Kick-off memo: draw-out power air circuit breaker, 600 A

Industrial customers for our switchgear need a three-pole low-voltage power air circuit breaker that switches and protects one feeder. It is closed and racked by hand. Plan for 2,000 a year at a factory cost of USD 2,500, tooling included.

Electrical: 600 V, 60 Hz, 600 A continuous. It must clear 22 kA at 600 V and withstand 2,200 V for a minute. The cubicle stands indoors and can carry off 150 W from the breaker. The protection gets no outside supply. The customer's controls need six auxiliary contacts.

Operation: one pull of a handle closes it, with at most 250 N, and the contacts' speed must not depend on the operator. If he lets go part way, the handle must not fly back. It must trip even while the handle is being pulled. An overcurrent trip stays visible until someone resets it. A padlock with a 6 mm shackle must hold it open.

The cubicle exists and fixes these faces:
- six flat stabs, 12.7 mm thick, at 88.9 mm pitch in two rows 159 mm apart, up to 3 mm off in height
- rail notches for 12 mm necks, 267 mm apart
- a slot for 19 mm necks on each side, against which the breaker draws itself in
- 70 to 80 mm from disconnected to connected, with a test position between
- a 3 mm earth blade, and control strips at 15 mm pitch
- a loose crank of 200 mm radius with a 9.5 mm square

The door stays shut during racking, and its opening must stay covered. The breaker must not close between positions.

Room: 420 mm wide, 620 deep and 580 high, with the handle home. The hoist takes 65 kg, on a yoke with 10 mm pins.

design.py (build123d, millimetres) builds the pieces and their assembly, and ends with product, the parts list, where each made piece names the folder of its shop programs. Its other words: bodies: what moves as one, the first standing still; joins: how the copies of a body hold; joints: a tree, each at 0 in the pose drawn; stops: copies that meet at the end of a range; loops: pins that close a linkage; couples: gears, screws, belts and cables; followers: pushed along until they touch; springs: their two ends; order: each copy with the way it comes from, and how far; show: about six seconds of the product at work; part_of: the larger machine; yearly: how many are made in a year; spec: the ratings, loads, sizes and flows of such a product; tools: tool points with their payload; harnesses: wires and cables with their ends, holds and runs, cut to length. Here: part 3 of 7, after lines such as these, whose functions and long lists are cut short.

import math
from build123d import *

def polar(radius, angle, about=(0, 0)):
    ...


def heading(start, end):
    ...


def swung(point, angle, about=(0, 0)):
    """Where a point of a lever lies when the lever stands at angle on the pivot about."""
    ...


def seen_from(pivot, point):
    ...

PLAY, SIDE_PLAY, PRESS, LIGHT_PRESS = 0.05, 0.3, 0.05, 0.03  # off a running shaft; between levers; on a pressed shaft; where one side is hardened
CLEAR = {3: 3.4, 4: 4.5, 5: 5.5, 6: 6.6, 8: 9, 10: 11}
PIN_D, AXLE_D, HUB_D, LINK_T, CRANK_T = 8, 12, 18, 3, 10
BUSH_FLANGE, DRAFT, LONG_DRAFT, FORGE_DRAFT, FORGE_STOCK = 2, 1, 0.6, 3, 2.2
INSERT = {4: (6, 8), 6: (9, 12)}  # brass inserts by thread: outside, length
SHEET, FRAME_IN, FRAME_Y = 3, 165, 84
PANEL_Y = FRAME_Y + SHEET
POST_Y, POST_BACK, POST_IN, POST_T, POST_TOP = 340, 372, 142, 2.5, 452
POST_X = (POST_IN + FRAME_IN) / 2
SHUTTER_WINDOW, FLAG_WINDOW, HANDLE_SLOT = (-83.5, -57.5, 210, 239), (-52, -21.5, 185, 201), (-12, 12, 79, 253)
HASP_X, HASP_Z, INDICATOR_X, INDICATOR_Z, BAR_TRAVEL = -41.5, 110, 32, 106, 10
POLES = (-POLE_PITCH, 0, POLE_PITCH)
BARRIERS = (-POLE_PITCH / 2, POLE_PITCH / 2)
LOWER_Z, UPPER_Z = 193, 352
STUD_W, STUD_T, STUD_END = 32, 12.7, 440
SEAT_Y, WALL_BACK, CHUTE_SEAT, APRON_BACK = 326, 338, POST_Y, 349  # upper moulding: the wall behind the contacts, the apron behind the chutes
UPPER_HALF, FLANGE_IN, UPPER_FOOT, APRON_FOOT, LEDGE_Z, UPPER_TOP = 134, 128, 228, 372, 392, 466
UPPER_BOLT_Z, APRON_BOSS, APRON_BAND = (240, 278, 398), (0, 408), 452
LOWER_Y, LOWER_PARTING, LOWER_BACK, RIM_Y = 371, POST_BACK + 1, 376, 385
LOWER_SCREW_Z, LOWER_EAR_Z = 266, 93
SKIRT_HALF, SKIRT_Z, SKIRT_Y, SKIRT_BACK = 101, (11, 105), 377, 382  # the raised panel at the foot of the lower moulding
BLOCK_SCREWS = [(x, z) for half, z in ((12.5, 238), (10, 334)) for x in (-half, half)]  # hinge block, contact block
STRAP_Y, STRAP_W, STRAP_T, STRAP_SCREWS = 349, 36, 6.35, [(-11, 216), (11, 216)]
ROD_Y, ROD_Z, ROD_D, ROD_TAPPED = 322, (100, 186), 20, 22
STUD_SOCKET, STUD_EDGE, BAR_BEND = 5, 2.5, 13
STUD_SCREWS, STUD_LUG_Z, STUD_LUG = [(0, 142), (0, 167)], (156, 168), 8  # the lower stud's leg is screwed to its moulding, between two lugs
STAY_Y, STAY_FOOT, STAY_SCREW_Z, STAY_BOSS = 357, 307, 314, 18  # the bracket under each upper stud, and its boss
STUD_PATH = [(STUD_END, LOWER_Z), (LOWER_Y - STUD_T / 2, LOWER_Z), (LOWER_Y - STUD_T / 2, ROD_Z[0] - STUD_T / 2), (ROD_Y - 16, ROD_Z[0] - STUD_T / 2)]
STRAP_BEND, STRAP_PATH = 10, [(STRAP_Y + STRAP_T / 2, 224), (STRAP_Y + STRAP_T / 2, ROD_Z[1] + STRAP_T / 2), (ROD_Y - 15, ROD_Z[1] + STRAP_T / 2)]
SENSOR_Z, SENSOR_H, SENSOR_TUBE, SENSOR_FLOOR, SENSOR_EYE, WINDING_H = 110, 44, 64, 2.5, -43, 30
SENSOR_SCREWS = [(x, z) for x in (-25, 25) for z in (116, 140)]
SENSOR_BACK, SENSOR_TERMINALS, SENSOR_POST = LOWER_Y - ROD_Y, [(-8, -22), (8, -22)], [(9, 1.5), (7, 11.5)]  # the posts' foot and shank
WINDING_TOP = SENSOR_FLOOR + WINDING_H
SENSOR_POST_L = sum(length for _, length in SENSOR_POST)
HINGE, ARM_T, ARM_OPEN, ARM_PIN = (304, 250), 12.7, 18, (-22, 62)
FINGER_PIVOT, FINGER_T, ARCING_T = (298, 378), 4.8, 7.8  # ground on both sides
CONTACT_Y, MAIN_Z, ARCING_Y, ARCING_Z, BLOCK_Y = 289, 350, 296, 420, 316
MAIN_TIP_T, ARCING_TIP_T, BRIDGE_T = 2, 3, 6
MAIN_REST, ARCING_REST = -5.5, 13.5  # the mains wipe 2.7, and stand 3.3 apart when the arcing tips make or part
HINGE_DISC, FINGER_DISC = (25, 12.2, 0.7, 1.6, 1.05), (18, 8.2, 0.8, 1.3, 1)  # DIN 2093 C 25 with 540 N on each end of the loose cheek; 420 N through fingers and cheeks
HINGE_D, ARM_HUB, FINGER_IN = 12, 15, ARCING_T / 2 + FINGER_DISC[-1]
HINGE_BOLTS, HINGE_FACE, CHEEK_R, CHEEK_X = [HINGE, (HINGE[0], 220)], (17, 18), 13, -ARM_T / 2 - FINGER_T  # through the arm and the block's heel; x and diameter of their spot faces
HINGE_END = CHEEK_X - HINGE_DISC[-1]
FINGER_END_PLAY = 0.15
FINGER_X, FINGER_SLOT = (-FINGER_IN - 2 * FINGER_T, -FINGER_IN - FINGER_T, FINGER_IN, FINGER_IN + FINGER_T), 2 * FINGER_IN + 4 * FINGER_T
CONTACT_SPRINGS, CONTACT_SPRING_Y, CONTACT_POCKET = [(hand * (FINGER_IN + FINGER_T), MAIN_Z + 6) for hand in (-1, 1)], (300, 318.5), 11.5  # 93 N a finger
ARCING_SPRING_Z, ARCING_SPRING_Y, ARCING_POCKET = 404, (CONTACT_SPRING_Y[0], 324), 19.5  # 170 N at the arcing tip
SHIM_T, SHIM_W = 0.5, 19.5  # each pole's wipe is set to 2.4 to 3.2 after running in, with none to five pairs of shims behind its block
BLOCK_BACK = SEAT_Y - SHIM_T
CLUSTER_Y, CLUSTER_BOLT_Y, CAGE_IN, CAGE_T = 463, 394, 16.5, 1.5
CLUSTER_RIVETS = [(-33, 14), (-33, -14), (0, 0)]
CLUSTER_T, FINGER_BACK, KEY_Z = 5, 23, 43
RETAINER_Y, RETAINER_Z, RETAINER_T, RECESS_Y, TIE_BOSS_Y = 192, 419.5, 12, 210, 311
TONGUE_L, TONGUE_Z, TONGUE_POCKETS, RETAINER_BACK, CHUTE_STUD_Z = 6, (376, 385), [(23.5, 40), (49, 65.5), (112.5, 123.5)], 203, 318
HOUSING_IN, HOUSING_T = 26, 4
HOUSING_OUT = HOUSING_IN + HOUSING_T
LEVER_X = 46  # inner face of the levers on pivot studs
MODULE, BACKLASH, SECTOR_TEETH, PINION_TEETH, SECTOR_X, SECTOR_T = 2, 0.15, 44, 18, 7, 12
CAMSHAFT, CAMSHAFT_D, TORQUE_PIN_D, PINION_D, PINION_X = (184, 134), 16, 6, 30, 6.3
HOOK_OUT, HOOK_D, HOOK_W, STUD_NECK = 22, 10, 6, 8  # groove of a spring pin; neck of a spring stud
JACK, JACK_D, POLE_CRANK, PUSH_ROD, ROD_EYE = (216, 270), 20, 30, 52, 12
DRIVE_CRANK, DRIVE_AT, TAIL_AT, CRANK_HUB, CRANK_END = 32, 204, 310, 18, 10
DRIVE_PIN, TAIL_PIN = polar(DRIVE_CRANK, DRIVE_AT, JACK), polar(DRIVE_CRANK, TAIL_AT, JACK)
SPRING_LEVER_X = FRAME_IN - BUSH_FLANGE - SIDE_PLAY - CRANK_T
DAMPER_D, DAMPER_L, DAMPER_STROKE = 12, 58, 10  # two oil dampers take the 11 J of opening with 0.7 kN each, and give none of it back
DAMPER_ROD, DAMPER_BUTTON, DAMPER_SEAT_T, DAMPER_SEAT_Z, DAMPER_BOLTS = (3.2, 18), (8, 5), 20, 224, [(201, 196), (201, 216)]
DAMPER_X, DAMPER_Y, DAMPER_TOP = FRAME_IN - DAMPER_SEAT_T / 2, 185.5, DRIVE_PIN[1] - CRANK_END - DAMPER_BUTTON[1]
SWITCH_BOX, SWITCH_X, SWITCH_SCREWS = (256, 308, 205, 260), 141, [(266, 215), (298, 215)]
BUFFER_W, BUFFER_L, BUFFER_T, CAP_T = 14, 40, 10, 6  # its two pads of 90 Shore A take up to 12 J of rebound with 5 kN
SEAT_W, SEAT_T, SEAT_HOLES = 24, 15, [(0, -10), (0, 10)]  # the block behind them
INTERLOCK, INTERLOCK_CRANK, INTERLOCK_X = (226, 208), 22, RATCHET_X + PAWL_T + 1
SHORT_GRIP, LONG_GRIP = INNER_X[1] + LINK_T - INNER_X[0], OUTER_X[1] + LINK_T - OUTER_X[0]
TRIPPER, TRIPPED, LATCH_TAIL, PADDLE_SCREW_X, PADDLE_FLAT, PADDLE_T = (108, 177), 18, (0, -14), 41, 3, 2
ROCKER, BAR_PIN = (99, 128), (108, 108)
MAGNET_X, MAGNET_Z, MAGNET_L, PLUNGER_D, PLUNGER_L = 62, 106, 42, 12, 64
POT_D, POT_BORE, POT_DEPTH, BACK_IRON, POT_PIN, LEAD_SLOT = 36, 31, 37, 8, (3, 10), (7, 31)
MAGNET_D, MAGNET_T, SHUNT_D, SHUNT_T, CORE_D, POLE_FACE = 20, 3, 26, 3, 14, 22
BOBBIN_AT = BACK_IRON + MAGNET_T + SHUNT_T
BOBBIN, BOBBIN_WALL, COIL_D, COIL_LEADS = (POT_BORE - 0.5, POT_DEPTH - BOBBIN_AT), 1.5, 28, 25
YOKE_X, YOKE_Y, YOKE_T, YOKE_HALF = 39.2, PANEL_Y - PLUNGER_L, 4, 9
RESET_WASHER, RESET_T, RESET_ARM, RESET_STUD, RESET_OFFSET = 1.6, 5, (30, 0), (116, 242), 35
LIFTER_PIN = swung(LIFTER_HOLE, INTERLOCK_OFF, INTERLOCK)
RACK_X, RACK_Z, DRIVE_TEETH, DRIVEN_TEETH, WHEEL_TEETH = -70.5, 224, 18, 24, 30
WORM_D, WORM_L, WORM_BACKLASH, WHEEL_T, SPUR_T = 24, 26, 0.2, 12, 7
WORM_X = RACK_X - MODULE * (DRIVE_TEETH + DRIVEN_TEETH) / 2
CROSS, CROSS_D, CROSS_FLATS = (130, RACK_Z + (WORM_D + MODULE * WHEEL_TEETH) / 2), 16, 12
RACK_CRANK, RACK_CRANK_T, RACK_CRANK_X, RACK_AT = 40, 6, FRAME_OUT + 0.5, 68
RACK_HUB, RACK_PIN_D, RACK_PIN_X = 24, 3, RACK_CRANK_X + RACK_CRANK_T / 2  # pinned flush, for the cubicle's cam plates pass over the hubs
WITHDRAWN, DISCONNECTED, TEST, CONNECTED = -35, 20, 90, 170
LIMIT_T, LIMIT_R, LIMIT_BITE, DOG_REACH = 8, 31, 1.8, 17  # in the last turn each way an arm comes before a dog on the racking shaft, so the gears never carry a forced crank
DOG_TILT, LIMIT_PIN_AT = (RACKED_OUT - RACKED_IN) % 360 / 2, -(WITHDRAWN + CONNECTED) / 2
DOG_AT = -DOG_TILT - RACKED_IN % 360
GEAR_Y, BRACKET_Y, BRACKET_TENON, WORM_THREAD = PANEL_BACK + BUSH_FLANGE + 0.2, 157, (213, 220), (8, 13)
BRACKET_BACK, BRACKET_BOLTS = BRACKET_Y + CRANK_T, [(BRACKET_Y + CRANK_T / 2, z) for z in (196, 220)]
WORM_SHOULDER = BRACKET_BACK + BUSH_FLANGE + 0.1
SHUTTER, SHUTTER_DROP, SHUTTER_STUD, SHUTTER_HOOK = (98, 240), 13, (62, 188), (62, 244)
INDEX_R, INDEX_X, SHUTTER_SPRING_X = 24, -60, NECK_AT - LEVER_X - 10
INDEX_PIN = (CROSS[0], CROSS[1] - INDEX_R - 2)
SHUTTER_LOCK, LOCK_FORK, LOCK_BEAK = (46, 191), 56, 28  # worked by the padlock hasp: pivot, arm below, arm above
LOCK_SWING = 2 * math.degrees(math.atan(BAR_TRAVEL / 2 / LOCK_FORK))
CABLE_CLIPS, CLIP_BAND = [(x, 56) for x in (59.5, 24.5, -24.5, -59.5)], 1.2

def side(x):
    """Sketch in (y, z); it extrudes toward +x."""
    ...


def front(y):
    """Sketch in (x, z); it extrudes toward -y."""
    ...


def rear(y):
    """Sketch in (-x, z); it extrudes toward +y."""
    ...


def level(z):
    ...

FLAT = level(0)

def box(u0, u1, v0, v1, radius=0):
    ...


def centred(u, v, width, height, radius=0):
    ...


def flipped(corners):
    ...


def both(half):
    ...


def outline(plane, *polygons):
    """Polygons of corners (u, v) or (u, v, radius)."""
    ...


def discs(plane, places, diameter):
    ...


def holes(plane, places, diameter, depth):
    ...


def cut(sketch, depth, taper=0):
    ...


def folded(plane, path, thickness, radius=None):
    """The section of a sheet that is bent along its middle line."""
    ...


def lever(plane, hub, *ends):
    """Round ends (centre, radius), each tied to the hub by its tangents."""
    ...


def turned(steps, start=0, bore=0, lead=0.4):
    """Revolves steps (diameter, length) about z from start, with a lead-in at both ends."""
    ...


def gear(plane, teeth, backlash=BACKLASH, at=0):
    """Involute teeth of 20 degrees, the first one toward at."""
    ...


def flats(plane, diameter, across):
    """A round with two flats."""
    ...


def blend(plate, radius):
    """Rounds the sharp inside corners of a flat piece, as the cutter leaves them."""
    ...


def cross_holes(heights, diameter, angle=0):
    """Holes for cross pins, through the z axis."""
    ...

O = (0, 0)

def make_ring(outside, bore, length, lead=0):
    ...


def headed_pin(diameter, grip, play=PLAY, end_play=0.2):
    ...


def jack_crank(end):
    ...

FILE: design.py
def make_drive_crank():
    return jack_crank((DRIVE_CRANK, 0))


def make_interlock_crank():
    return jack_crank((INTERLOCK_CRANK, 0))


def make_spring_lever():
    """The spring's arm has parallel flanks, so only its round end meets the damper."""
    with BuildPart() as crank:
        extrude(lever(FLAT, (O, CRANK_HUB), (polar(DRIVE_CRANK, TAIL_AT - DRIVE_AT), CRANK_END)), CRANK_T)
        extrude(lever(FLAT, (O, CRANK_END), ((DRIVE_CRANK, 0), CRANK_END)), CRANK_T)
        blend(crank, 3)
        holes(FLAT, [O], JACK_D, CRANK_T)
        holes(FLAT, [(DRIVE_CRANK, 0)], HOOK_D, CRANK_T)
    return crank.part


def make_damper():
    with BuildPart() as damper:
        turned([(DAMPER_D, DAMPER_L)], start=-DAMPER_L)
        holes(FLAT, [O], DAMPER_ROD[0] + 0.1, -DAMPER_ROD[1] - 1)
    return damper.part


def make_damper_rod():
    with BuildPart() as rod:
        turned([DAMPER_ROD, DAMPER_BUTTON], start=-DAMPER_ROD[1])
    return rod.part


def make_damper_seat():
    (y, z), top, fore = DAMPER_BOLTS[0], DAMPER_SEAT_Z, DAMPER_Y - DAMPER_D
    with BuildPart() as seat:
        extrude(outline(FLAT, [(fore, top - 20, 1), (y - 8, top - 20, 1), (y - 8, z - 8, 1), (y + 9, z - 8, 1), (y + 9, top, 1), (fore, top, 1)]), DAMPER_SEAT_T)
        holes(FLAT, DAMPER_BOLTS, 8, DAMPER_SEAT_T)
        holes(front(top), [(DAMPER_Y, DAMPER_SEAT_T / 2)], DAMPER_D, 20)
    return seat.part


def make_buffer():
    with BuildPart() as buffer:
        extrude(outline(FLAT, centred(0, 0, BUFFER_W, BUFFER_L, 2)), BUFFER_T)
    return buffer.part


def make_buffer_cap():
    """Spreads the pawl's blow over the whole pad."""
    with BuildPart() as cap:
        extrude(outline(FLAT, centred(0, 0, BUFFER_W, BUFFER_L, 2)), CAP_T)
    return cap.part


def make_buffer_seat():
    with BuildPart() as seat:
        extrude(outline(FLAT, centred(0, 0, SEAT_W, BUFFER_L, 1)), SEAT_T)
        holes(FLAT, SEAT_HOLES, 8, SEAT_T)
    return seat.part


def make_auxiliary_switch():
    with BuildPart() as case:
        extrude(outline(side(SWITCH_X), box(*SWITCH_BOX, 2)), FRAME_IN - SWITCH_X)
        holes(side(FRAME_IN), SWITCH_SCREWS, 4, -9)
        holes(front(SWITCH_BOX[0]), [(SPRING_LEVER_X + CRANK_T / 2, TAIL_PIN[1])], 8.1, -26)
    return case.part


# ---------------------------------------------------------------- magnetic latch, along z from its seat
def make_latch_casing():
    """The slot runs out at the mouth, so the pot goes on over the coil's leads."""
    with BuildPart() as casing:
        turned([(POT_D, MAGNET_L)], bore=PLUNGER_D)
        holes(FLAT, [O], POT_BORE, POT_DEPTH)
        cut(outline(rear(0), centred(0, 0, LEAD_SLOT[0], 2 * LEAD_SLOT[1], LEAD_SLOT[0] / 2)), POT_D)
        cross_holes([BACK_IRON / 2], POT_PIN[0])
    return casing.part


def make_latch_base():
    with BuildPart() as base:
        turned([(POT_BORE - PLAY, BACK_IRON)], bore=6)
        for hand in (-1, 1):
            holes(side(hand * POT_D / 2), [(0, BACK_IRON / 2)], POT_PIN[0], -hand * (POT_PIN[1] + 2))
    return base.part


SPACER_BORE, SPACER_RECESS = MAGNET_D + 0.5, SHUNT_T + 0.5


def make_latch_spacer():
    """Brass, so the gap round the pole's flange stays a gap to the flux."""
    with BuildPart() as spacer:
        turned([(POT_BORE - PLAY, BOBBIN_AT - BACK_IRON)], start=BACK_IRON, bore=SPACER_BORE)
        holes(level(BOBBIN_AT), [O], SHUNT_D, -SPACER_RECESS)
    return spacer.part


def make_latch_pole():
    with BuildPart() as pole:
        turned([(SHUNT_D - PLAY, SHUNT_T), (CORE_D, POLE_FACE - BOBBIN_AT)], start=BOBBIN_AT - SHUNT_T)
    return pole.part


def make_latch_bobbin():
    rim, top, bore, barrel = BOBBIN[0] / 2, BOBBIN[1], CORE_D / 2 + 0.15, CORE_D / 2 + BOBBIN_WALL
    flange = [(rim, 0), (rim, BOBBIN_WALL - 0.1), (barrel, BOBBIN_WALL, 0.5)]
    with BuildPart() as bobbin:
        revolve(outline(Plane.XZ, [(bore + 0.25, 0), *flange, *[(r, top - z, *radius) for r, z, *radius in reversed(flange)], (bore, top)]), Axis.Z)
    return bobbin.part


def make_latch_coil():
    barrel, top = CORE_D / 2 + BOBBIN_WALL, BOBBIN[1] - 2 * BOBBIN_WALL
    with BuildPart() as coil:
        revolve(outline(Plane.XZ, [(barrel, 0, 0.6), (COIL_D / 2, 0), (COIL_D / 2, top), (barrel, top, 0.6)]), Axis.Z)
    return coil.part


def make_latch_plunger():
    """Its face is stepped down, which gathers the flux and raises the hold."""
    head, step = POT_DEPTH - BAR_TRAVEL, 1
    with BuildPart() as plunger:
        turned([(PLUNGER_D, step), (CORE_D, head - POLE_FACE - step), (PLUNGER_D - PLAY, PLUNGER_L - head)], start=POLE_FACE, lead=0.2)
        holes(level(PLUNGER_L), [O], 4, -10)
    return plunger.part


def make_latch_yoke():
    """In the breaker's frame: its leg runs back through the front panel to the rocker."""
    foot, leg = YOKE_Y - YOKE_T / 2, YOKE_X + YOKE_T / 2
    with BuildPart() as yoke:
        extrude(folded(level(MAGNET_Z), [(MAGNET_X + 10, foot), (leg, foot), (leg, BAR_PIN[0] + 6)], YOKE_T), YOKE_HALF, both=True)
        holes(front(YOKE_Y), [(MAGNET_X, MAGNET_Z)], CLEAR[4], YOKE_T)
        holes(side(YOKE_X), [BAR_PIN], 4, YOKE_T)
    return yoke.part


def make_reset_lever():
    """Its finger pushes the yoke's pin home, and ends square to the plunger. As the contacts close, the pawl lifter's pin bears on the long arm and swings the finger clear."""
    flank = RESET_OFFSET - 2
    face, tip = (way - 2 for way in seen_from(ROCKER, BAR_PIN))
    arm_at = heading(ROCKER, LIFTER_PIN) - math.degrees(math.asin((RESET_OFFSET + 1.5) / math.dist(ROCKER, LIFTER_PIN)))
    with BuildPart() as reset:
        extrude(lever(FLAT, (O, 8), (RESET_ARM, 6)), RESET_T)
        extrude(outline(FLAT, [(face, 0), (face, tip, 1), (face - 3, tip, 1), (-6, -3)]), RESET_T)
        extrude(outline(FLAT.rotated((0, 0, arm_at)), [(-3, 7), (34, flank, 8), (86, flank, 2), (86, flank - 7, 2), (40, flank - 13, 10), (3, -7)]), RESET_T)
        blend(reset, 2)
        holes(FLAT, [O], PIN_D + PLAY, RESET_T)
        holes(FLAT, [RESET_ARM], 5, RESET_T)
    return reset.part


# ---------------------------------------------------------------- racking gear
def make_racking_bracket():
    """A beam from side plate to housing plate, which takes the worm's thrust of 2 kN both ways."""
    (low, high), shoulder, tip, neck = BRACKET_TENON, -HOUSING_OUT - SIDE_PLAY, -HOUSING_IN - SIDE_PLAY, RACK_X + 14
    top, foot = RACK_Z + 14, BRACKET_BOLTS[0][1] - 8
    with BuildPart() as bracket:
        extrude(outline(front(BRACKET_BACK), [(-FRAME_IN, foot), (WORM_X, foot, 10), (neck, low - 2, 10), (shoulder, low - 2), (shoulder, low), (tip, low, 1), (tip, high, 1), (shoulder, high),
                                              (shoulder, high + 2), (neck, high + 2, 4), (neck, top, 6), (-FRAME_IN, top)]), CRANK_T)
        holes(front(BRACKET_BACK), [(RACK_X, RACK_Z), (WORM_X, RACK_Z)], AXLE_D + 4, CRANK_T)
        holes(side(-FRAME_IN), BRACKET_BOLTS, 6, 16)
    return bracket.part


GEAR_PIN_Y, RACK_SHAFT_D, SQUARE = GEAR_Y + 14, 14, (14, 30)


def make_racking_shaft():
    with BuildPart() as shaft:
        turned([(RACK_SHAFT_D, PANEL_Y - 0.2 - SQUARE[1]), (AXLE_D - PLAY, BRACKET_Y + 5 - PANEL_Y)], start=SQUARE[1], lead=0)
        chamfer(shaft.edges().sort_by(Axis.Z)[-1], 0.4)
        extrude(outline(level(SQUARE[0]), centred(0, 0, 9.5, 9.5, 1)), SQUARE[1] - SQUARE[0])  # 3/8 in square for the crank
        cross_holes([GEAR_PIN_Y], 4)
        cross_holes([CROSS[0]], 4, DOG_AT + 90)
    return shaft.part


def make_limit_dog():
    """At each end of the travel one flank lies flat on a side of the limit arm."""
    root, tip = (swung((reach, -LIMIT_T / 2 - PLAY), DOG_TILT) for reach in (8, DOG_REACH))
    with BuildPart() as dog:
        extrude(discs(FLAT, [O], 20), LIMIT_T)
        extrude(outline(FLAT, [(root[0], -root[1]), (tip[0], -tip[1], 0.5), (DOG_REACH, 0, 15), (*tip, 0.5), root]), LIMIT_T)
        blend(dog, 0.8)
        holes(FLAT, [O], AXLE_D, LIMIT_T)
        cross_holes([LIMIT_T / 2], 4, 90)
    return dog.part


def make_limit_arm():
    edge = LIMIT_T / 2 - LIMIT_BITE
    with BuildPart() as arm:
        extrude(discs(FLAT, [O], 2 * LIMIT_R), LIMIT_T)
        for position, hand in ((CONNECTED, -1), (WITHDRAWN, 1)):
            extrude(outline(FLAT.rotated((0, 0, -position)), centred(hand * (edge + LIMIT_R), 0, 2 * LIMIT_R, 3 * LIMIT_R)), LIMIT_T, mode=Mode.INTERSECT)
        extrude(discs(FLAT, [O], 30), LIMIT_T)
        blend(arm, 2)
        holes(FLAT, [O], CROSS_D, LIMIT_T)
        cross_holes([LIMIT_T / 2], 4, LIMIT_PIN_AT)
    return arm.part


def spur_gear(teeth, at):
    with BuildPart() as spur:
        extrude(gear(FLAT, teeth, at=at), SPUR_T)
        extrude(discs(FLAT, [O], 20), 18)
        holes(FLAT, [O], AXLE_D, 18)
        cross_holes([GEAR_PIN_Y - GEAR_Y], 4)
    return spur.part


def make_drive_gear():
    return spur_gear(DRIVE_TEETH, 90)


def make_driven_gear():
    return spur_gear(DRIVEN_TEETH, 90 + 180 / DRIVEN_TEETH)


def make_worm():  # one start, right hand
    lead, root, tip, slope = math.pi * MODULE, WORM_D / 2 - 1.25 * MODULE, WORM_D / 2 + MODULE, math.tan(math.radians(20))
    gap = lambda r: lead / 4 + WORM_BACKLASH / 2 + (r - WORM_D / 2) * slope
    shoulder, thrust = GEAR_Y + 18 - CROSS[0], BRACKET_Y - BUSH_FLANGE - 0.2 - CROSS[0]
    with BuildPart() as groove:
        with BuildLine() as path:
            Helix(lead, lead, WORM_D / 2)
        sweep(outline(Plane.XZ, [(root, -gap(root)), (tip + 0.3, -gap(tip + 0.3)), (tip + 0.3, gap(tip + 0.3)), (root, gap(root))]), path.line, is_frenet=True)
    with BuildPart() as worm:
        turned([(AXLE_D - PLAY, shoulder - PANEL_Y + CROSS[0]), (17, -shoulder - WORM_L / 2), (2 * tip, WORM_L), (17, thrust - WORM_L / 2),
                (AXLE_D - PLAY, WORM_SHOULDER - CROSS[0] - thrust), WORM_THREAD], start=PANEL_Y - CROSS[0])
        for turn in range(-3, 3):
            with Locations((0, 0, turn * lead)):
                add(groove.part, mode=Mode.SUBTRACT)
        cross_holes([GEAR_PIN_Y - CROSS[0]], 4)
    return worm.part

def make_worm_wheel():  # hobbed without a throat, which the worm beds into the bronze
    twist = math.degrees(WHEEL_T / 2 * MODULE / WORM_D / (MODULE * WHEEL_TEETH / 2))
    with BuildPart() as wheel:
        loft([gear(level(hand * WHEEL_T / 2), WHEEL_TEETH, WORM_BACKLASH, -90 + hand * twist) for hand in (-1, 1)], ruled=True)
        extrude(discs(FLAT, [O], 30), 18)
        holes(level(18), [O], CROSS_D, -18 - WHEEL_T)
        cross_holes([12], TORQUE_PIN_D, RACK_AT)
    return wheel.part


def make_index_disc():
    seat = seen_from(CROSS, swung(seen_from(SHUTTER, INDEX_PIN), SHUTTER_DROP, SHUTTER))
    with BuildPart() as disc:
        extrude(discs(FLAT, [O], 2 * INDEX_R), CRANK_T)
        for position in (DISCONNECTED, TEST, CONNECTED):
            cut(lever(FLAT, (swung((seat[0], seat[1] - 0.4), RACK_AT - position), 2.4), (swung((0, -INDEX_R - 2), RACK_AT - position), 2.4)), CRANK_T)
        holes(FLAT, [O], CROSS_D, CRANK_T)
        cross_holes([CRANK_T / 2], 5, RACK_AT - 45)
    return disc.part


def make_cross_shaft():
    end = RACK_CRANK_X + RACK_CRANK_T
    with BuildPart() as shaft:
        turned([(CROSS_D - PLAY, 2 * end)], start=-end)
        seats = [box((CROSS_FLATS - PLAY) / 2, CROSS_D, *span) for span in ((RACK_CRANK_X, end), (-end, -RACK_CRANK_X))]
        cut(outline(side(-CROSS_D), *seats, *map(flipped, seats)), 2 * CROSS_D)
        cross_holes([-RACK_PIN_X, RACK_PIN_X], RACK_PIN_D, 90)
        cross_holes([WORM_X + 12], TORQUE_PIN_D)
        cross_holes([RACK_X], 4, LIMIT_PIN_AT)
        cross_holes([INDEX_X + CRANK_T / 2], 5, -45)
    return shaft.part


def make_racking_crank():
    with BuildPart() as crank:
        extrude(lever(FLAT, (O, RACK_HUB / 2), ((RACK_CRANK, 0), RACK_HUB / 2)), RACK_CRANK_T)
        cut(flats(FLAT, CROSS_D, CROSS_FLATS), RACK_CRANK_T)
        holes(FLAT, [(RACK_CRANK, 0)], 10, RACK_CRANK_T)
        cross_holes([RACK_CRANK_T / 2], RACK_PIN_D, 90)
    return crank.part


def make_racking_roller():
    with BuildPart() as roller:
        turned([(19, 5), (26, 4)], bore=12, lead=0.8)
        holes(level(9), [O], 16.5, -2)
    return roller.part


def make_roller_pin():
    with BuildPart() as pin:
        turned([(10 + PRESS, RACK_CRANK_T), (12 - PLAY, 7.4), (16, 2)], start=-RACK_CRANK_T)
    return pin.part


SHUTTER_T, SHUTTER_TAIL = 2.5, 20  # the tail meets the paddle only after 3.6 degrees of lift


def make_shutter():
    """The blade stands behind the window; the rear arm carries the index pin, and the tail bears on the left paddle."""
    nose, foot = -7 - SHUTTER[0], SHUTTER_WINDOW[3] - 0.5 - SHUTTER_T / 2 - SHUTTER[1]
    left, middle = SHUTTER_WINDOW[0] - 2 + LEVER_X, RACK_X + LEVER_X
    tail = seen_from(SHUTTER, swung((4 - PADDLE_FLAT, SHUTTER_TAIL), TRIPPED, TRIPPER))
    hook = seen_from(SHUTTER, SHUTTER_HOOK)
    toe = [(13, 16, 0), (13, -0.4, 0.5), (7.5, -0.4, 0.5), (11, -6, 1), (20, -6, 3), (22, 16, 0)]  # about the lock's beak, with the shutter down
    toe = [(*swung(seen_from(SHUTTER, (SHUTTER_LOCK[0] + y, SHUTTER_LOCK[1] + LOCK_BEAK + z)), -SHUTTER_DROP), radius) for y, z, radius in toe]
    with BuildPart() as shutter:
        web = side(-SHUTTER_T)
        extrude(lever(web, (O, 9), (seen_from(SHUTTER, INDEX_PIN), 5.5), (tail, 4)), SHUTTER_T)
        extrude(outline(web, [(0, 8), (-50, 14, 20), (nose + 22, 28, 10), (nose + 6, 28), (nose + 6, 15), (nose + 22, 15, 10), (hook[0] - 8, hook[1] - 6, 3), (hook[0] + 8, hook[1] - 6, 3), (0, -8)]), SHUTTER_T)
        extrude(outline(web, toe), SHUTTER_T)
        extrude(folded(level(15), [(-SHUTTER_T / 2, nose + 8), (-SHUTTER_T / 2, nose), (-14, nose)], SHUTTER_T), 13)
        extrude(outline(front(nose), box(left, -9, foot + 4, 28, 1)), SHUTTER_T / 2, both=True)
        extrude(folded(side(middle), [(nose, 8), (nose, foot), (nose - 21, foot)], SHUTTER_T, SHUTTER_T / 2), 11, both=True)
        cut(outline(level(foot - 2), *[[(middle + hand * 1.5, nose - 21), (middle + hand * 12, nose - 21), (middle + hand * 12, nose - 10)] for hand in (-1, 1)]), 4)
        holes(web, [O], PIN_D + 0.2, SHUTTER_T)
        holes(web, [seen_from(SHUTTER, INDEX_PIN), hook], 4, SHUTTER_T)
    return shutter.part


def make_shutter_lock():
    """Drawn locked: with the hasp out its beak lies over the shutter's toe, so the padlock bars racking too."""
    fork = -90 - LOCK_SWING / 2
    with BuildPart() as lock:
        extrude(lever(FLAT, (O, 7.5), (polar(LOCK_FORK + 1, fork), 5.5)), LINK_T)
        extrude(outline(FLAT, [(-6, 0), (6, 0), (5, LOCK_BEAK, 1), (11.5, LOCK_BEAK, 0.5), (10, LOCK_BEAK + 8, 1), (-3, LOCK_BEAK + 8, 6)]), LINK_T)
        cut(lever(FLAT, (polar(LOCK_FORK - 1, fork), 2.1), (polar(LOCK_FORK + 10, fork), 2.1)), LINK_T)
        holes(FLAT, [O], PIN_D + 0.2, LINK_T)
    return lock.part


# ---------------------------------------------------------------- base mouldings
def at_poles(places):
    return [(pole + x, z) for pole in POLES for x, z in places]


def make_upper_moulding(drilled=True):
    ear, field, gusset, wall = UPPER_BOLT_Z[-1], CHUTE_SEAT + 5, APRON_BACK + 8, WALL_BACK - SEAT_Y
    outer_field = box(BARRIERS[1] + 2, UPPER_HALF - 4.5, UPPER_Z, APRON_BAND, 4)
    flange = [(FLANGE_IN, UPPER_FOOT), (162, UPPER_FOOT, 3), (162, 312, 3), (149, 314, 1), (149, 348, 1), (160, 350, 3), (160, ear - 16, 2), (146, ear - 6), (146, 429, 3), (FLANGE_IN, 429)]
    walls = [(-UPPER_HALF, 5 - UPPER_HALF), (UPPER_HALF - 5, UPPER_HALF), *[(x - 3, x + 3) for x in BARRIERS]]
    cored = [*[centred(x, 381.5, 38, 6, 2.5) for x in POLES[1:]], box(118.5, 123.5, 295, 371, 2)]
    pockets = [box(*span, *TONGUE_Z, 1.5) for span in TONGUE_POCKETS]
    ridge = [(field - 1, [(103, 387), (121, 402, 2), (127.5, 391), (127.5, 378)]), (RIM_Y - 1, [(110, 377), (116, 379.5, 2), (120, 374), (120, 370)])]
    with BuildPart() as base:
        # Apron behind the chutes, with three sunk fields between gussets; the wall; the flanges that lie on the posts
        extrude(outline(rear(CHUTE_SEAT), box(-UPPER_HALF, UPPER_HALF, APRON_FOOT, UPPER_TOP)), gusset - CHUTE_SEAT, taper=2)
        cut(outline(side(-UPPER_HALF), [(gusset, APRON_FOOT - 2), (APRON_BACK, APRON_BAND, 20), (APRON_BACK, UPPER_TOP), (gusset, UPPER_TOP)]), 2 * UPPER_HALF)
        fillet(base.edges().filter_by_position(Axis.Y, APRON_BACK - 0.1, gusset).filter_by_position(Axis.Z, LEDGE_Z, UPPER_TOP), 1.5)
        with BuildPart(mode=Mode.SUBTRACT) as fields:
            extrude(outline(front(gusset), outer_field, flipped(outer_field), box(BARRIERS[0] + 2, BARRIERS[1] - 2, UPPER_Z, APRON_BAND, 4)), gusset - field, taper=2)
            fillet(fields.edges().group_by(Axis.Y)[0], 2.5)
        extrude(discs(rear(field), [APRON_BOSS], 17), 1.2, taper=20)
        cut(discs(front(field + 1.2), [APRON_BOSS], 9), 2, taper=20)
        for y, z, places in ((APRON_BACK, 459, (BARRIERS[1], 127)), (field, 404, (33, 54, 103))):  # ejector pads
            cut(discs(front(y), [(hand * x, z) for hand in (-1, 1) for x in places], 8), 0.3, taper=20)
        extrude(outline(front(POST_Y), box(-UPPER_HALF, UPPER_HALF, UPPER_FOOT, LEDGE_Z)), POST_Y - SEAT_Y, taper=DRAFT)
        extrude(outline(front(POST_Y), flange, flipped(flange)), wall, taper=DRAFT)
        extrude(discs(front(POST_Y), [(-POST_X, ear), (POST_X, ear)], 22), wall, taper=DRAFT)
        cut(outline(front(POST_Y), box(-FLANGE_IN, FLANGE_IN, 0, APRON_FOOT)), POST_Y - WALL_BACK)
        # Front: walls between the chutes, phase barriers, bosses for the tie rods
        extrude(outline(front(CHUTE_SEAT), *[box(*span, 374, UPPER_TOP) for span in walls]), 18, taper=DRAFT)
        extrude(outline(front(SEAT_Y), *[box(x - 2.5, x + 2.5, UPPER_FOOT + 3, LEDGE_Z - 1, 1.2) for x in BARRIERS]), 56, taper=DRAFT)
        extrude(discs(front(CHUTE_SEAT), [(x, RETAINER_Z) for x in BARRIERS], 17), CHUTE_SEAT - TIE_BOSS_Y, taper=DRAFT)
        # Rear: the cored boss round the studs, ribs, bosses for the lower moulding
        loft([outline(rear(WALL_BACK), both([(129, 290, 3), (129, 380, 3), (120, 391, 3)])), outline(rear(RIM_Y), both([(121, 293, 3), (121, 372, 3), (115, 379, 3)]))])
        for hand in (list, flipped):
            loft([outline(rear(y), hand(corners)) for y, corners in ridge])
        cut(outline(front(RIM_Y), *[box(x - 25, x + 25, 299, 373, 5) for x in POLES]), RIM_Y - WALL_BACK, taper=DRAFT)
        cut(outline(front(RIM_Y), *[box(x - 14, x + 14, *z, 4) for x in BARRIERS for z in ((299, 333), (339, 373))]), RIM_Y - SEAT_Y - 5, taper=DRAFT)
        fillet(base.edges().group_by(Axis.Y)[-1], 1)
        extrude(outline(level(295), *[[(x - 9, SEAT_Y + 1), (x + 9, SEAT_Y + 1), (x, SEAT_Y + 16, 6)] for x in BARRIERS]), 81)  # round backs of the barriers
        extrude(outline(rear(WALL_BACK), *[centred(x, 274, 4, 40, 1) for x, _ in at_poles([(-25, 0), (25, 0)])]), 28, taper=DRAFT)
        extrude(discs(rear(WALL_BACK), at_poles([(0, LOWER_SCREW_Z)]), 18), LOWER_Y - WALL_BACK, taper=DRAFT)
        extrude(outline(rear(WALL_BACK), *[box(x - STAY_BOSS / 2, x + STAY_BOSS / 2, 294, STAY_SCREW_Z + STAY_BOSS / 2, 3) for x in POLES]), STAY_Y - WALL_BACK, taper=DRAFT)
        cut(outline(rear(SEAT_Y), *[centred(x, UPPER_Z, STUD_W + 1, STUD_T + 1, STUD_EDGE) for x in POLES]), wall, taper=DRAFT)
        cut(outline(rear(SEAT_Y), *cored, *map(flipped, cored[1:])), 24, taper=2)
        cut(outline(rear(SEAT_Y), *pockets, *map(flipped, pockets)), 22, taper=DRAFT)
        cut(discs(front(WALL_BACK), at_poles(BLOCK_SCREWS), 7), wall, taper=DRAFT)
        cut(discs(front(POST_Y), [(x, z) for x in (-POST_X, POST_X) for z in UPPER_BOLT_Z], 7), wall, taper=DRAFT)
        for plane, bosses, depth in ((front(LOWER_Y), at_poles([(0, LOWER_SCREW_Z)]), 28), (front(STAY_Y), at_poles([(0, STAY_SCREW_Z)]), 16), (rear(TIE_BOSS_Y), [(x, RETAINER_Z) for x in BARRIERS], 28)):
            cut(discs(plane, bosses, 7.5), depth, taper=DRAFT)
            if drilled:
                holes(plane, bosses, *INSERT[6])
    return base.part


def make_lower_moulding():
    edge = [(UPPER_HALF, SKIRT_Z[0] - 3, 4), (UPPER_HALF, 82, 3), (FRAME_IN - 1, 82, 10), (FRAME_IN - 1, 104, 10), (140, 104, 2), (140, 233, 6), (102, 281, 6)]
    wall, ear, ears = box(134, 139.8, 84, 226, 1), [(140, 82.2, 1), (FRAME_IN - 1.2, 82.2, 10), (FRAME_IN - 1.2, 103.8, 10), (135, 103.8, 1), (135, 84, 1)], [(-POST_X, LOWER_EAR_Z), (POST_X, LOWER_EAR_Z)]
    back, plate, (foot, brow), rib, sill = front(LOWER_BACK), LOWER_BACK - LOWER_Y, SKIRT_Z, BARRIERS[1], 151
    inner, lugs = SKIRT_HALF - plate, [x + hand * ((STUD_W + STUD_LUG) / 2 + 0.15) for x in POLES for hand in (-1, 1)]
    comb = [(SKIRT_HALF, foot, 4), (SKIRT_HALF, sill + 2), (inner, sill + 2), (inner, brow, 2), (rib + 3, brow, 2), (rib + 3, sill + 2), (rib - 3, sill + 2), (rib - 3, brow, 2)]
    cored = [(inner, foot + plate, 3), (inner, brow - plate, 3), (rib + 5, brow - plate, 3), (rib + 5, 70, 3), (rib - 5, 70, 3), (rib - 5, brow - plate, 3)]
    with BuildPart() as base:
        extrude(outline(rear(LOWER_PARTING), both(edge)), LOWER_BACK - LOWER_PARTING, taper=DRAFT)
        extrude(outline(front(LOWER_PARTING), both(edge)), LOWER_PARTING - LOWER_Y, taper=DRAFT)
        # Rear: three sunk fields inside a rim, ribs, and a raised panel that is cored from the front
        extrude(outline(rear(LOWER_PARTING), both([(147, sill, 2), (147, 232, 6), (104, 282, 6)])), RIM_Y - LOWER_PARTING, taper=2)
        loft([outline(front(RIM_Y), both([(143.5, 155, 3), (143.5, 230.5, 4), (102, 278, 4)])), outline(back, both([(136, 159, 3), (136, 228, 4), (99, 275, 4)]))], mode=Mode.SUBTRACT)
        extrude(outline(rear(LOWER_BACK), *[[(x - 2.5, 135, 2.2), (x + 2.5, 135, 2.2), (x + 2.5, 279), (x - 2.5, 279)] for x in BARRIERS]), RIM_Y - LOWER_BACK, taper=5)
        fillet(base.edges().group_by(Axis.Y)[-1], 1)
        fillet(base.faces().filter_by_position(Axis.Y, LOWER_BACK - 0.01, LOWER_BACK + 0.01).sort_by(Axis.Z)[-3:].edges(), 1.5)
        extrude(outline(rear(LOWER_BACK), both(comb)), SKIRT_BACK - LOWER_BACK, taper=5)
        cut(outline(rear(LOWER_Y), both(cored)), SKIRT_Y - LOWER_Y, taper=5)
        fillet(base.edges().filter_by_position(Axis.Y, SKIRT_Y - 0.01, SKIRT_Y + 0.01).filter_by_position(Axis.Z, *SKIRT_Z), 1.5)
        cut(discs(front(SKIRT_BACK), [(-64, 92)], 8), 0.6, taper=20)
        # Front: side walls with the ears, and barriers between the sensors
        for corners in (wall, ear):
            extrude(outline(front(LOWER_PARTING), corners, flipped(corners)), LOWER_PARTING - POST_Y - POST_T, taper=DRAFT)
        extrude(outline(front(LOWER_Y), *[box(x - 3, x + 3, 72, 224, 1.5) for x in BARRIERS]), 70, taper=DRAFT)
        extrude(outline(front(LOWER_Y), *[box(x - STUD_LUG / 2, x + STUD_LUG / 2, *STUD_LUG_Z, 1) for x in lugs]), STUD_LUG, taper=DRAFT)
        cut(outline(back, *[box(x - 20, x + 20, 173.5, 229, 4) for x in POLES]), plate, taper=DRAFT)
        holes(back, at_poles(STUD_SCREWS), CLEAR[6], plate)
        holes(back, at_poles([(0, LOWER_SCREW_Z)]), CLEAR[6], plate)
        holes(back, at_poles(SENSOR_SCREWS), 4, plate)
        holes(front(SKIRT_BACK), CABLE_CLIPS, CLEAR[4], plate)
        cut(discs(back, ears, 14), LOWER_BACK - POST_Y - 16, taper=DRAFT)
        holes(rear(POST_Y), ears, CLEAR[6], 20)
    return base.part


# ---------------------------------------------------------------- current path, about the middle of a pole
def make_upper_stud():
    with BuildPart() as stud:
        extrude(outline(front(STUD_END), centred(0, 0, STUD_W, STUD_T, STUD_EDGE)), STUD_END - SEAT_Y + STUD_SOCKET)
        holes(level(-STUD_T), [(0, CLUSTER_BOLT_Y)], 8, 2 * STUD_T)
    return stud.part


def make_stud_bracket():
    """Props the upper stud under its cluster. The arm is narrow, so it closes no iron ring with the cluster's cage."""
    leg, arm, tip = STAY_Y + SHEET / 2, UPPER_Z - (STUD_T + SHEET) / 2, CLUSTER_BOLT_Y + 9
    with BuildPart() as bracket:
        extrude(folded(side(0), [(leg, STAY_FOOT), (leg, arm), (tip, arm)], SHEET), STUD_W / 2, both=True)
        waste = [(STUD_W / 2, STAY_Y + 10), (STUD_W / 2, tip), (9, tip), (9, STAY_Y + 20, 6)]
        cut(outline(level(UPPER_Z), waste, flipped(waste)), -STUD_T)
        holes(rear(STAY_Y), [(0, STAY_SCREW_Z)], CLEAR[6], SHEET)
        cut(outline(level(UPPER_Z), centred(0, CLUSTER_BOLT_Y - 1, CLEAR[8], CLEAR[8] + 2, CLEAR[8] / 2)), -STUD_T)  # long, for the shims
    return bracket.part


def make_lower_stud():
    with BuildPart() as stud:
        extrude(folded(side(0), STUD_PATH, STUD_T, BAR_BEND), STUD_W / 2, both=True)
        holes(level(LOWER_Z - STUD_T), [(0, CLUSTER_BOLT_Y)], 8, 2 * STUD_T)
        holes(level(ROD_Z[0]), [(0, ROD_Y)], CLEAR[10], -STUD_T)
        holes(front(LOWER_Y), STUD_SCREWS, 6, STUD_T)
    return stud.part


def make_sensor_rod():
    length = ROD_Z[1] - ROD_Z[0]
    with BuildPart() as rod:
        turned([(ROD_D, length)])
        holes(FLAT, [O], 10, ROD_TAPPED)
        holes(level(length), [O], 10, -ROD_TAPPED)
    return rod.part


def make_strap():
    with BuildPart() as strap:
        extrude(folded(side(0), STRAP_PATH, STRAP_T, STRAP_BEND), STRAP_W / 2, both=True)
        holes(rear(STRAP_Y), STRAP_SCREWS, CLEAR[6], STRAP_T)
        holes(level(ROD_Z[1]), [(0, ROD_Y)], CLEAR[10], STRAP_T)
    return strap.part


def forging(section, half):
    """Drafted both ways from the parting line, with rounded edges."""
    with BuildPart() as blank:
        extrude(section, half, both=True, taper=FORGE_DRAFT)
        fillet(blank.faces().filter_by(Plane(section.face())).edges(), 1.2)
    return blank.part


HINGE_SLOT = (HINGE[0] + ARM_HUB + 1, HINGE[1] - ARM_HUB - 5.5, ARM_T + 0.5)  # floor, lower end, width
CHEEK_FLOOR, HINGE_FOOT = HINGE[0] + CHEEK_R + 0.5, HINGE_BOLTS[1][1] - CHEEK_R


def make_hinge_block(machined=True):
    """The arm lies on its one fixed cheek; the heel below is flush with the arm's other side."""
    nose, top, step, (floor, low, width) = HINGE[0] - CHEEK_R, HINGE[1] + CHEEK_R, UPPER_FOOT - 2, HINGE_SLOT
    seat, lap = SEAT_Y + FORGE_STOCK, STRAP_Y + FORGE_STOCK
    with BuildPart() as block:
        add(forging(outline(side(0), [(seat, top, 3), (nose, top, 12), (nose, HINGE_FOOT, 12), (lap, HINGE_FOOT, 3), (lap, step, 3), (seat, step, 3)]), STRAP_W / 2))
        if machined:
            cut(outline(side(-STRAP_W), [(SEAT_Y, 270), (SEAT_Y, step + 0.2), (STRAP_Y, step + 0.2), (STRAP_Y, 200), (lap + 1, 200), (lap + 1, 270)]), 2 * STRAP_W)
            cut(outline(front(floor), box(ARM_T / 2 - width, ARM_T / 2, low, 280, 5)), floor - nose)
            cut(outline(front(CHEEK_FLOOR), [(-STRAP_W, 200), (-ARM_T / 2, 200), (-ARM_T / 2, low), (0, low), (0, 280), (-STRAP_W, 280)]), CHEEK_FLOOR - nose)
            holes(side(-STRAP_W / 2), HINGE_BOLTS, HINGE_D, STRAP_W)
            holes(side(HINGE_FACE[0]), HINGE_BOLTS, HINGE_FACE[1], STRAP_W)
            holes(front(SEAT_Y), BLOCK_SCREWS[:2], 6, 13)
            holes(front(STRAP_Y), STRAP_SCREWS, 6, 17)
    return block.part


def make_hinge_cheek():
    """A loose bridge from the block's heel to the arm. The disc springs press it from outside, and carry no current."""
    (y, high), (_, low) = HINGE_BOLTS
    with BuildPart() as cheek:
        extrude(outline(FLAT, box(y - CHEEK_R + 2, y + CHEEK_R - 2, low, high)), FINGER_T)
        extrude(discs(FLAT, HINGE_BOLTS, 2 * CHEEK_R), FINGER_T)
        blend(cheek, 5)
        holes(FLAT, HINGE_BOLTS, HINGE_D + 0.2, FINGER_T)
    return cheek.part


def make_hinge_bushing():
    return make_ring(HINGE_D - PLAY, 8.2, HINGE_FACE[0] - HINGE_END)


(ARM_FACE, ARM_MAIN), (HORN_FACE, ARM_ARCING) = seen_from(HINGE, (CONTACT_Y, MAIN_Z)), seen_from(HINGE, (ARCING_Y, ARCING_Z))
ARM_SEATS = [(ARM_FACE - MAIN_TIP_T - BRIDGE_T, ARM_MAIN, 16.2), (HORN_FACE - ARCING_TIP_T, ARM_ARCING, 14.2)]  # of bridge and arcing tip: floor, middle, width


def make_contact_arm(machined=True):
    main, arcing = (floor + 1 for floor, _, _ in ARM_SEATS)
    with BuildPart() as plate:
        extrude(lever(FLAT, (O, ARM_HUB), (ARM_PIN, 12)), ARM_T / 2)
        extrude(outline(FLAT, [(ARM_PIN[0] + 10, ARM_PIN[1]), (main, ARM_MAIN - 12, 6), (main, ARM_MAIN + 25, 10), (arcing, ARM_ARCING - 14, 4), (arcing, ARM_ARCING + 11, 2), (arcing - 7, ARM_ARCING + 27, 2),
                               (arcing - 14, ARM_ARCING - 14, 20), (main - 19, ARM_MAIN, 30), (ARM_PIN[0] - 11, ARM_PIN[1])]), ARM_T / 2)
        blend(plate, 6)
    with BuildPart() as arm:
        add(forging(plate.faces().sort_by(Axis.Z)[-1], (ARM_T + FORGE_STOCK) / 2))
        if machined:
            extrude(outline(FLAT, box(-50, 20, -20, 200)), ARM_T, mode=Mode.INTERSECT)
            cut(outline(FLAT, *[centred(floor + 1, middle, 2, width) for floor, middle, width in ARM_SEATS]), ARM_T)
            holes(FLAT, [O], HINGE_D, ARM_T)
            holes(FLAT, [ARM_PIN], PIN_D, ARM_T)
    return arm.part


def pad(thickness, height, width):
    with BuildPart() as block:
        Box(thickness, height, width, align=(Align.MIN, Align.CENTER, Align.CENTER))
    return block.part


def make_contact_bridge():
    return pad(BRIDGE_T, 16, FINGER_SLOT)


def make_main_tip():
    return pad(MAIN_TIP_T, 14, FINGER_SLOT)


def make_finger_tip():
    return pad(MAIN_TIP_T, 8, FINGER_T)


def make_arcing_tip():
    return pad(ARCING_TIP_T, 14, ARCING_T)


def make_push_rod(drilled=True):
    crank, arm, cheek, tail = CRANK_T / 2 + SIDE_PLAY, ARM_T / 2 + SIDE_PLAY, LONG_GRIP / 2, PUSH_ROD + ROD_EYE + 2
    half = [(18, crank, 2), (-12, crank), (-12, cheek), (tail, cheek), (tail, arm), (PUSH_ROD - 24, arm, 2)]
    with BuildPart() as rod:
        extrude(outline(front(0), half + [(u, -v, *radius) for u, v, *radius in reversed(half)]), ROD_EYE + 1, both=True, taper=DRAFT)
        extrude(lever(FLAT, (O, 10), ((PUSH_ROD, 0), ROD_EYE)), LONG_GRIP, both=True, mode=Mode.INTERSECT)
        if drilled:
            holes(level(-cheek), [O, (PUSH_ROD, 0)], PIN_D + PLAY, LONG_GRIP)
    return rod.part


BLOCK_HALF, BLOCK_SKIN, BLOCK_Z = 20, 1.5, (326, 416)
EAR_BACK, EAR_LEAD = FINGER_PIVOT[0] + 10, FINGER_PIVOT[0] - 6.7  # how far back the cheeks are faced outside, and chamfered inside


def make_contact_block(machined=True):
    (y, z), (low, high), seat, face = FINGER_PIVOT, BLOCK_Z, BLOCK_BACK + FORGE_STOCK, BLOCK_Y - FORGE_STOCK
    with BuildPart() as block:
        add(forging(outline(side(0), [(seat, low, 3), (seat, high, 3), (face, high, 3), (face, z + 13, 4), (y - 8.5, z + 9, 7), (y - 8.5, z - 9, 7), (face, z - 15, 4), (face, low, 3)]), BLOCK_HALF + BLOCK_SKIN))
        if machined:
            cut(outline(rear(BLOCK_BACK), box(-STUD_W, STUD_W, *BLOCK_Z)), FORGE_STOCK)
            outside = box(BLOCK_HALF, STUD_W, EAR_LEAD - 3, EAR_BACK)
            cut(outline(level(low), both([(FINGER_SLOT / 2 + 3, EAR_LEAD - 3), (FINGER_SLOT / 2, EAR_LEAD), (FINGER_SLOT / 2, BLOCK_Y)]), outside, flipped(outside)), high - low)
            holes(rear(face), CONTACT_SPRINGS, CONTACT_POCKET, CONTACT_SPRING_Y[1] - face)
            holes(rear(BLOCK_Y), [(0, ARCING_SPRING_Z)], ARCING_POCKET, ARCING_SPRING_Y[1] - BLOCK_Y)
            cut(outline(front(SEAT_Y), centred(0, UPPER_Z, STUD_W + 0.1, STUD_T + 0.1, STUD_EDGE)), STUD_SOCKET)
            holes(front(SEAT_Y), BLOCK_SCREWS[2:], 6, SEAT_Y - BLOCK_Y)
            holes(side(-BLOCK_HALF), [FINGER_PIVOT], PIN_D, 2 * BLOCK_HALF)
    return block.part


def make_contact_shim():
    """One of a pair, which slide in from the sides over stud and screws while these are slack."""
    screw, z = BLOCK_SCREWS[-1]
    with BuildPart() as shim:
        extrude(outline(FLAT, box(0.5, 0.5 + SHIM_W, BLOCK_Z[0] - 6, LEDGE_Z - 1, 2)), SHIM_T / 2, both=True)
        cut(outline(level(-SHIM_T), centred(0, UPPER_Z, STUD_W + 1, STUD_T + 1, STUD_EDGE), centred(0, z, 2 * screw + CLEAR[6], CLEAR[6], CLEAR[6] / 2)), 2 * SHIM_T)
    return shim.part


def make_finger_pin():
    return headed_pin(PIN_D, 2 * BLOCK_HALF, end_play=FINGER_END_PLAY)


FINGER_FACE, FINGER_SEAT, FINGER_HEEL = CONTACT_Y - FINGER_PIVOT[0], CONTACT_SPRING_Y[0] - FINGER_PIVOT[0], BLOCK_Y - 4 - FINGER_PIVOT[0]


def make_main_finger():  # its heel lies on the block while the breaker is open
    face, tip = FINGER_FACE + MAIN_TIP_T, MAIN_Z - FINGER_PIVOT[1]
    with BuildPart() as finger:
        extrude(lever(FLAT, (O, 7.5), (swung((FINGER_HEEL, 9), -MAIN_REST), 4)), FINGER_T)
        extrude(outline(FLAT, [(face, 0), (face, tip - 7, 2.5), (*swung((FINGER_SEAT, tip - 7), -MAIN_REST), 2.5), (*swung((FINGER_SEAT, tip + 15), -MAIN_REST), 5), (6, 0)]), FINGER_T)
        blend(finger, 2.5)
        holes(FLAT, [O], PIN_D, FINGER_T)
    return finger.part


def make_arcing_contact():
    face, tip = seen_from(FINGER_PIVOT, (ARCING_Y + ARCING_TIP_T, ARCING_Z))
    seat = [(*swung((FINGER_SEAT, ARCING_SPRING_Z - FINGER_PIVOT[1] + reach), -ARCING_REST), 4) for reach in (10, -16)]
    with BuildPart() as contact:
        extrude(lever(FLAT, (O, FINGER_DISC[0] / 2 + 0.5), (swung((FINGER_HEEL, -9), -ARCING_REST), 4)), ARCING_T)
        extrude(outline(FLAT, [(-7, 0), (face, tip - 10, 5), (face, tip + 10, 2), (face + 14, tip + 11, 2), *seat, (6, 0)]), ARCING_T)
        blend(contact, 2.5)
        holes(FLAT, [O], PIN_D, ARCING_T)
    return contact.part


# ---------------------------------------------------------------- disconnect clusters, for flat stabs 12.7 thick
def make_cluster_finger():
    """Off the stab its hump lies on that of the finger opposite, clear of the rivet, so both rows follow a stab that is 3 off centre."""
    heel = CLUSTER_RIVETS[0]
    with BuildPart() as finger:
        extrude(outline(FLAT, [(heel[0], 9), (0, 9, 2), (4.5, 0, 1), (8.5, 0, 1), (12, 9, 2), (29, 9), (29, 21.4), (10, FINGER_BACK, 10), (-10, FINGER_BACK, 10), (heel[0], 21.4)]), CLUSTER_T)
        extrude(discs(FLAT, [heel], 2 * heel[1] - STUD_T), CLUSTER_T)
        extrude(discs(FLAT, [(29, 13.5)], 16), CLUSTER_T)
        blend(finger, 2.5)
        holes(FLAT, [heel, (29, 13.5)], 5, CLUSTER_T)
    return finger.part


def make_cluster_cage():
    cheek, bridge, bolt = CAGE_IN + CAGE_T / 2, (STUD_T + CAGE_T) / 2, CLUSTER_BOLT_Y - CLUSTER_Y
    with BuildPart() as cage:
        extrude(outline(side(CAGE_IN), [(bolt - 8, -20, 2), (5, -20), (5, 20), (bolt + 12, 20, 3), (bolt + 12, 2), (bolt - 8, 2)]), CAGE_T)
        extrude(folded(FLAT, [(cheek, 4), (cheek, 11), (cheek + 2 * CAGE_T, 11), (cheek + 2 * CAGE_T, 4)], CAGE_T, CAGE_T / 2), 20, both=True)
        cut(outline(side(CAGE_IN), box(-50, -14, -8, 8, 1.5)), CAGE_T)
        holes(side(CAGE_IN), CLUSTER_RIVETS, 4.1, CAGE_T)
        mirror(about=Plane.YZ)
        extrude(folded(front(bolt), [(-cheek, 0), (-cheek, bridge), (cheek, bridge), (cheek, 0)], CAGE_T, 0.75), 8, both=True)
        holes(FLAT, [(0, bolt)], CLEAR[8], STUD_T)
    return cage.part


def make_cluster_partition():
    with BuildPart() as partition:
        extrude(outline(FLAT, box(-39, 10, -20, 20, 2)), 2, both=True)
        cut(outline(level(-2), box(-50, -20, -8, 8, 1.5)), 4)
        holes(level(-2), CLUSTER_RIVETS, 4.1, 4)
    return partition.part


def make_cluster_tie():
    with BuildPart() as tie:
        extrude(outline(side(0), centred(0, 0, 11.5, 2 * KEY_Z + 18, 4)), 1.25, both=True)
        cut(outline(side(-2), *[centred(0, hand * (KEY_Z + 1), 2.6, 7, 0.3) for hand in (-1, 1)]), 4)
        holes(side(-2), [O], 4.2, 4)
    return tie.part


def make_cluster_key():
    """Goes through the tie over the pressed spring, which then holds its notch in the slot."""
    with BuildPart() as key:
        extrude(outline(front(0), both([(7.5, 0, 0.5), (7.5, 6.5, 1.5), (1.4, 6.5), (1.4, 4.5)])), 1, both=True)
    return key.part


# ---------------------------------------------------------------- current sensors, about their rods
def sensor_room(low, high):
    """The drafted ring between the case's tube and its wall."""
    ease = lambda z: (SENSOR_H - z) * math.tan(math.radians(LONG_DRAFT))
    return outline(Plane.XZ, [(ROD_D / 2 + 2.5 + ease(low), low), (29.5 - ease(low), low), (29.5 - ease(high), high), (ROD_D / 2 + 2.5 + ease(high), high)])


def make_sensor_case():
    inner = STUD_W / 2 + 3
    with BuildPart() as case:
        extrude(discs(FLAT, [O], 65), SENSOR_H, taper=LONG_DRAFT)
        extrude(outline(FLAT, both([(30.5, 5), (30.5, SENSOR_BACK + 1), (inner, SENSOR_BACK + 1), (inner, SENSOR_BACK - STUD_T - 1.5, 1.5)])), SENSOR_H, taper=LONG_DRAFT)
        cut(outline(rear(SENSOR_BACK), box(-35, 35, 0, SENSOR_H)), 1)
        extrude(outline(FLAT, box(-8, 8, SENSOR_EYE, -26, 3)), 4, taper=DRAFT)  # eye for the tie of the leads
        cut(outline(FLAT, centred(0, SENSOR_EYE + 5, 8, 4, 1.5)), 4, taper=DRAFT)
        extrude(discs(FLAT, [O], ROD_D + 10), SENSOR_TUBE)  # screens the terminals from the rod
        revolve(sensor_room(SENSOR_FLOOR, SENSOR_TUBE), Axis.Z, mode=Mode.SUBTRACT)
        cut(discs(FLAT, [O], ROD_D + 2), SENSOR_TUBE, taper=LONG_DRAFT)
        cut(discs(level(SENSOR_H), [(-23.5, 28), (23.5, 28)], 8), 4 - SENSOR_H, taper=DRAFT)
        holes(front(SENSOR_BACK), [(x, z - SENSOR_Z) for x, z in SENSOR_SCREWS], 2.9, 13)
    return case.part


def make_sensor_post():
    """An end of the winding is soldered to its foot, and its knurled shank is cast into the resin."""
    with BuildPart() as post:
        turned(SENSOR_POST, lead=0.2)
        holes(level(SENSOR_POST_L), [O], 4, -10)
    return post.part


def make_sensor_core():
    return make_ring(51, 33, WINDING_H - 6)


def make_sensor_winding():
    with BuildPart() as winding:
        revolve(outline(Plane.XZ, box(13.5, 28, 0, WINDING_H, 2)), Axis.Z)
        revolve(outline(Plane.XZ, box(16.5, 25.5, 3, WINDING_H - 3)), Axis.Z, mode=Mode.SUBTRACT)
        holes(level(WINDING_H), [(0, -21)], 2, -3)  # where the first turn's lead comes out
    return winding.part


def make_sensor_potting():
    with BuildPart() as resin:
        revolve(sensor_room(WINDING_TOP, SENSOR_H - 1), Axis.Z)
        for diameter, length in SENSOR_POST:
            holes(level(WINDING_TOP), SENSOR_TERMINALS, diameter, length)
    return resin.part
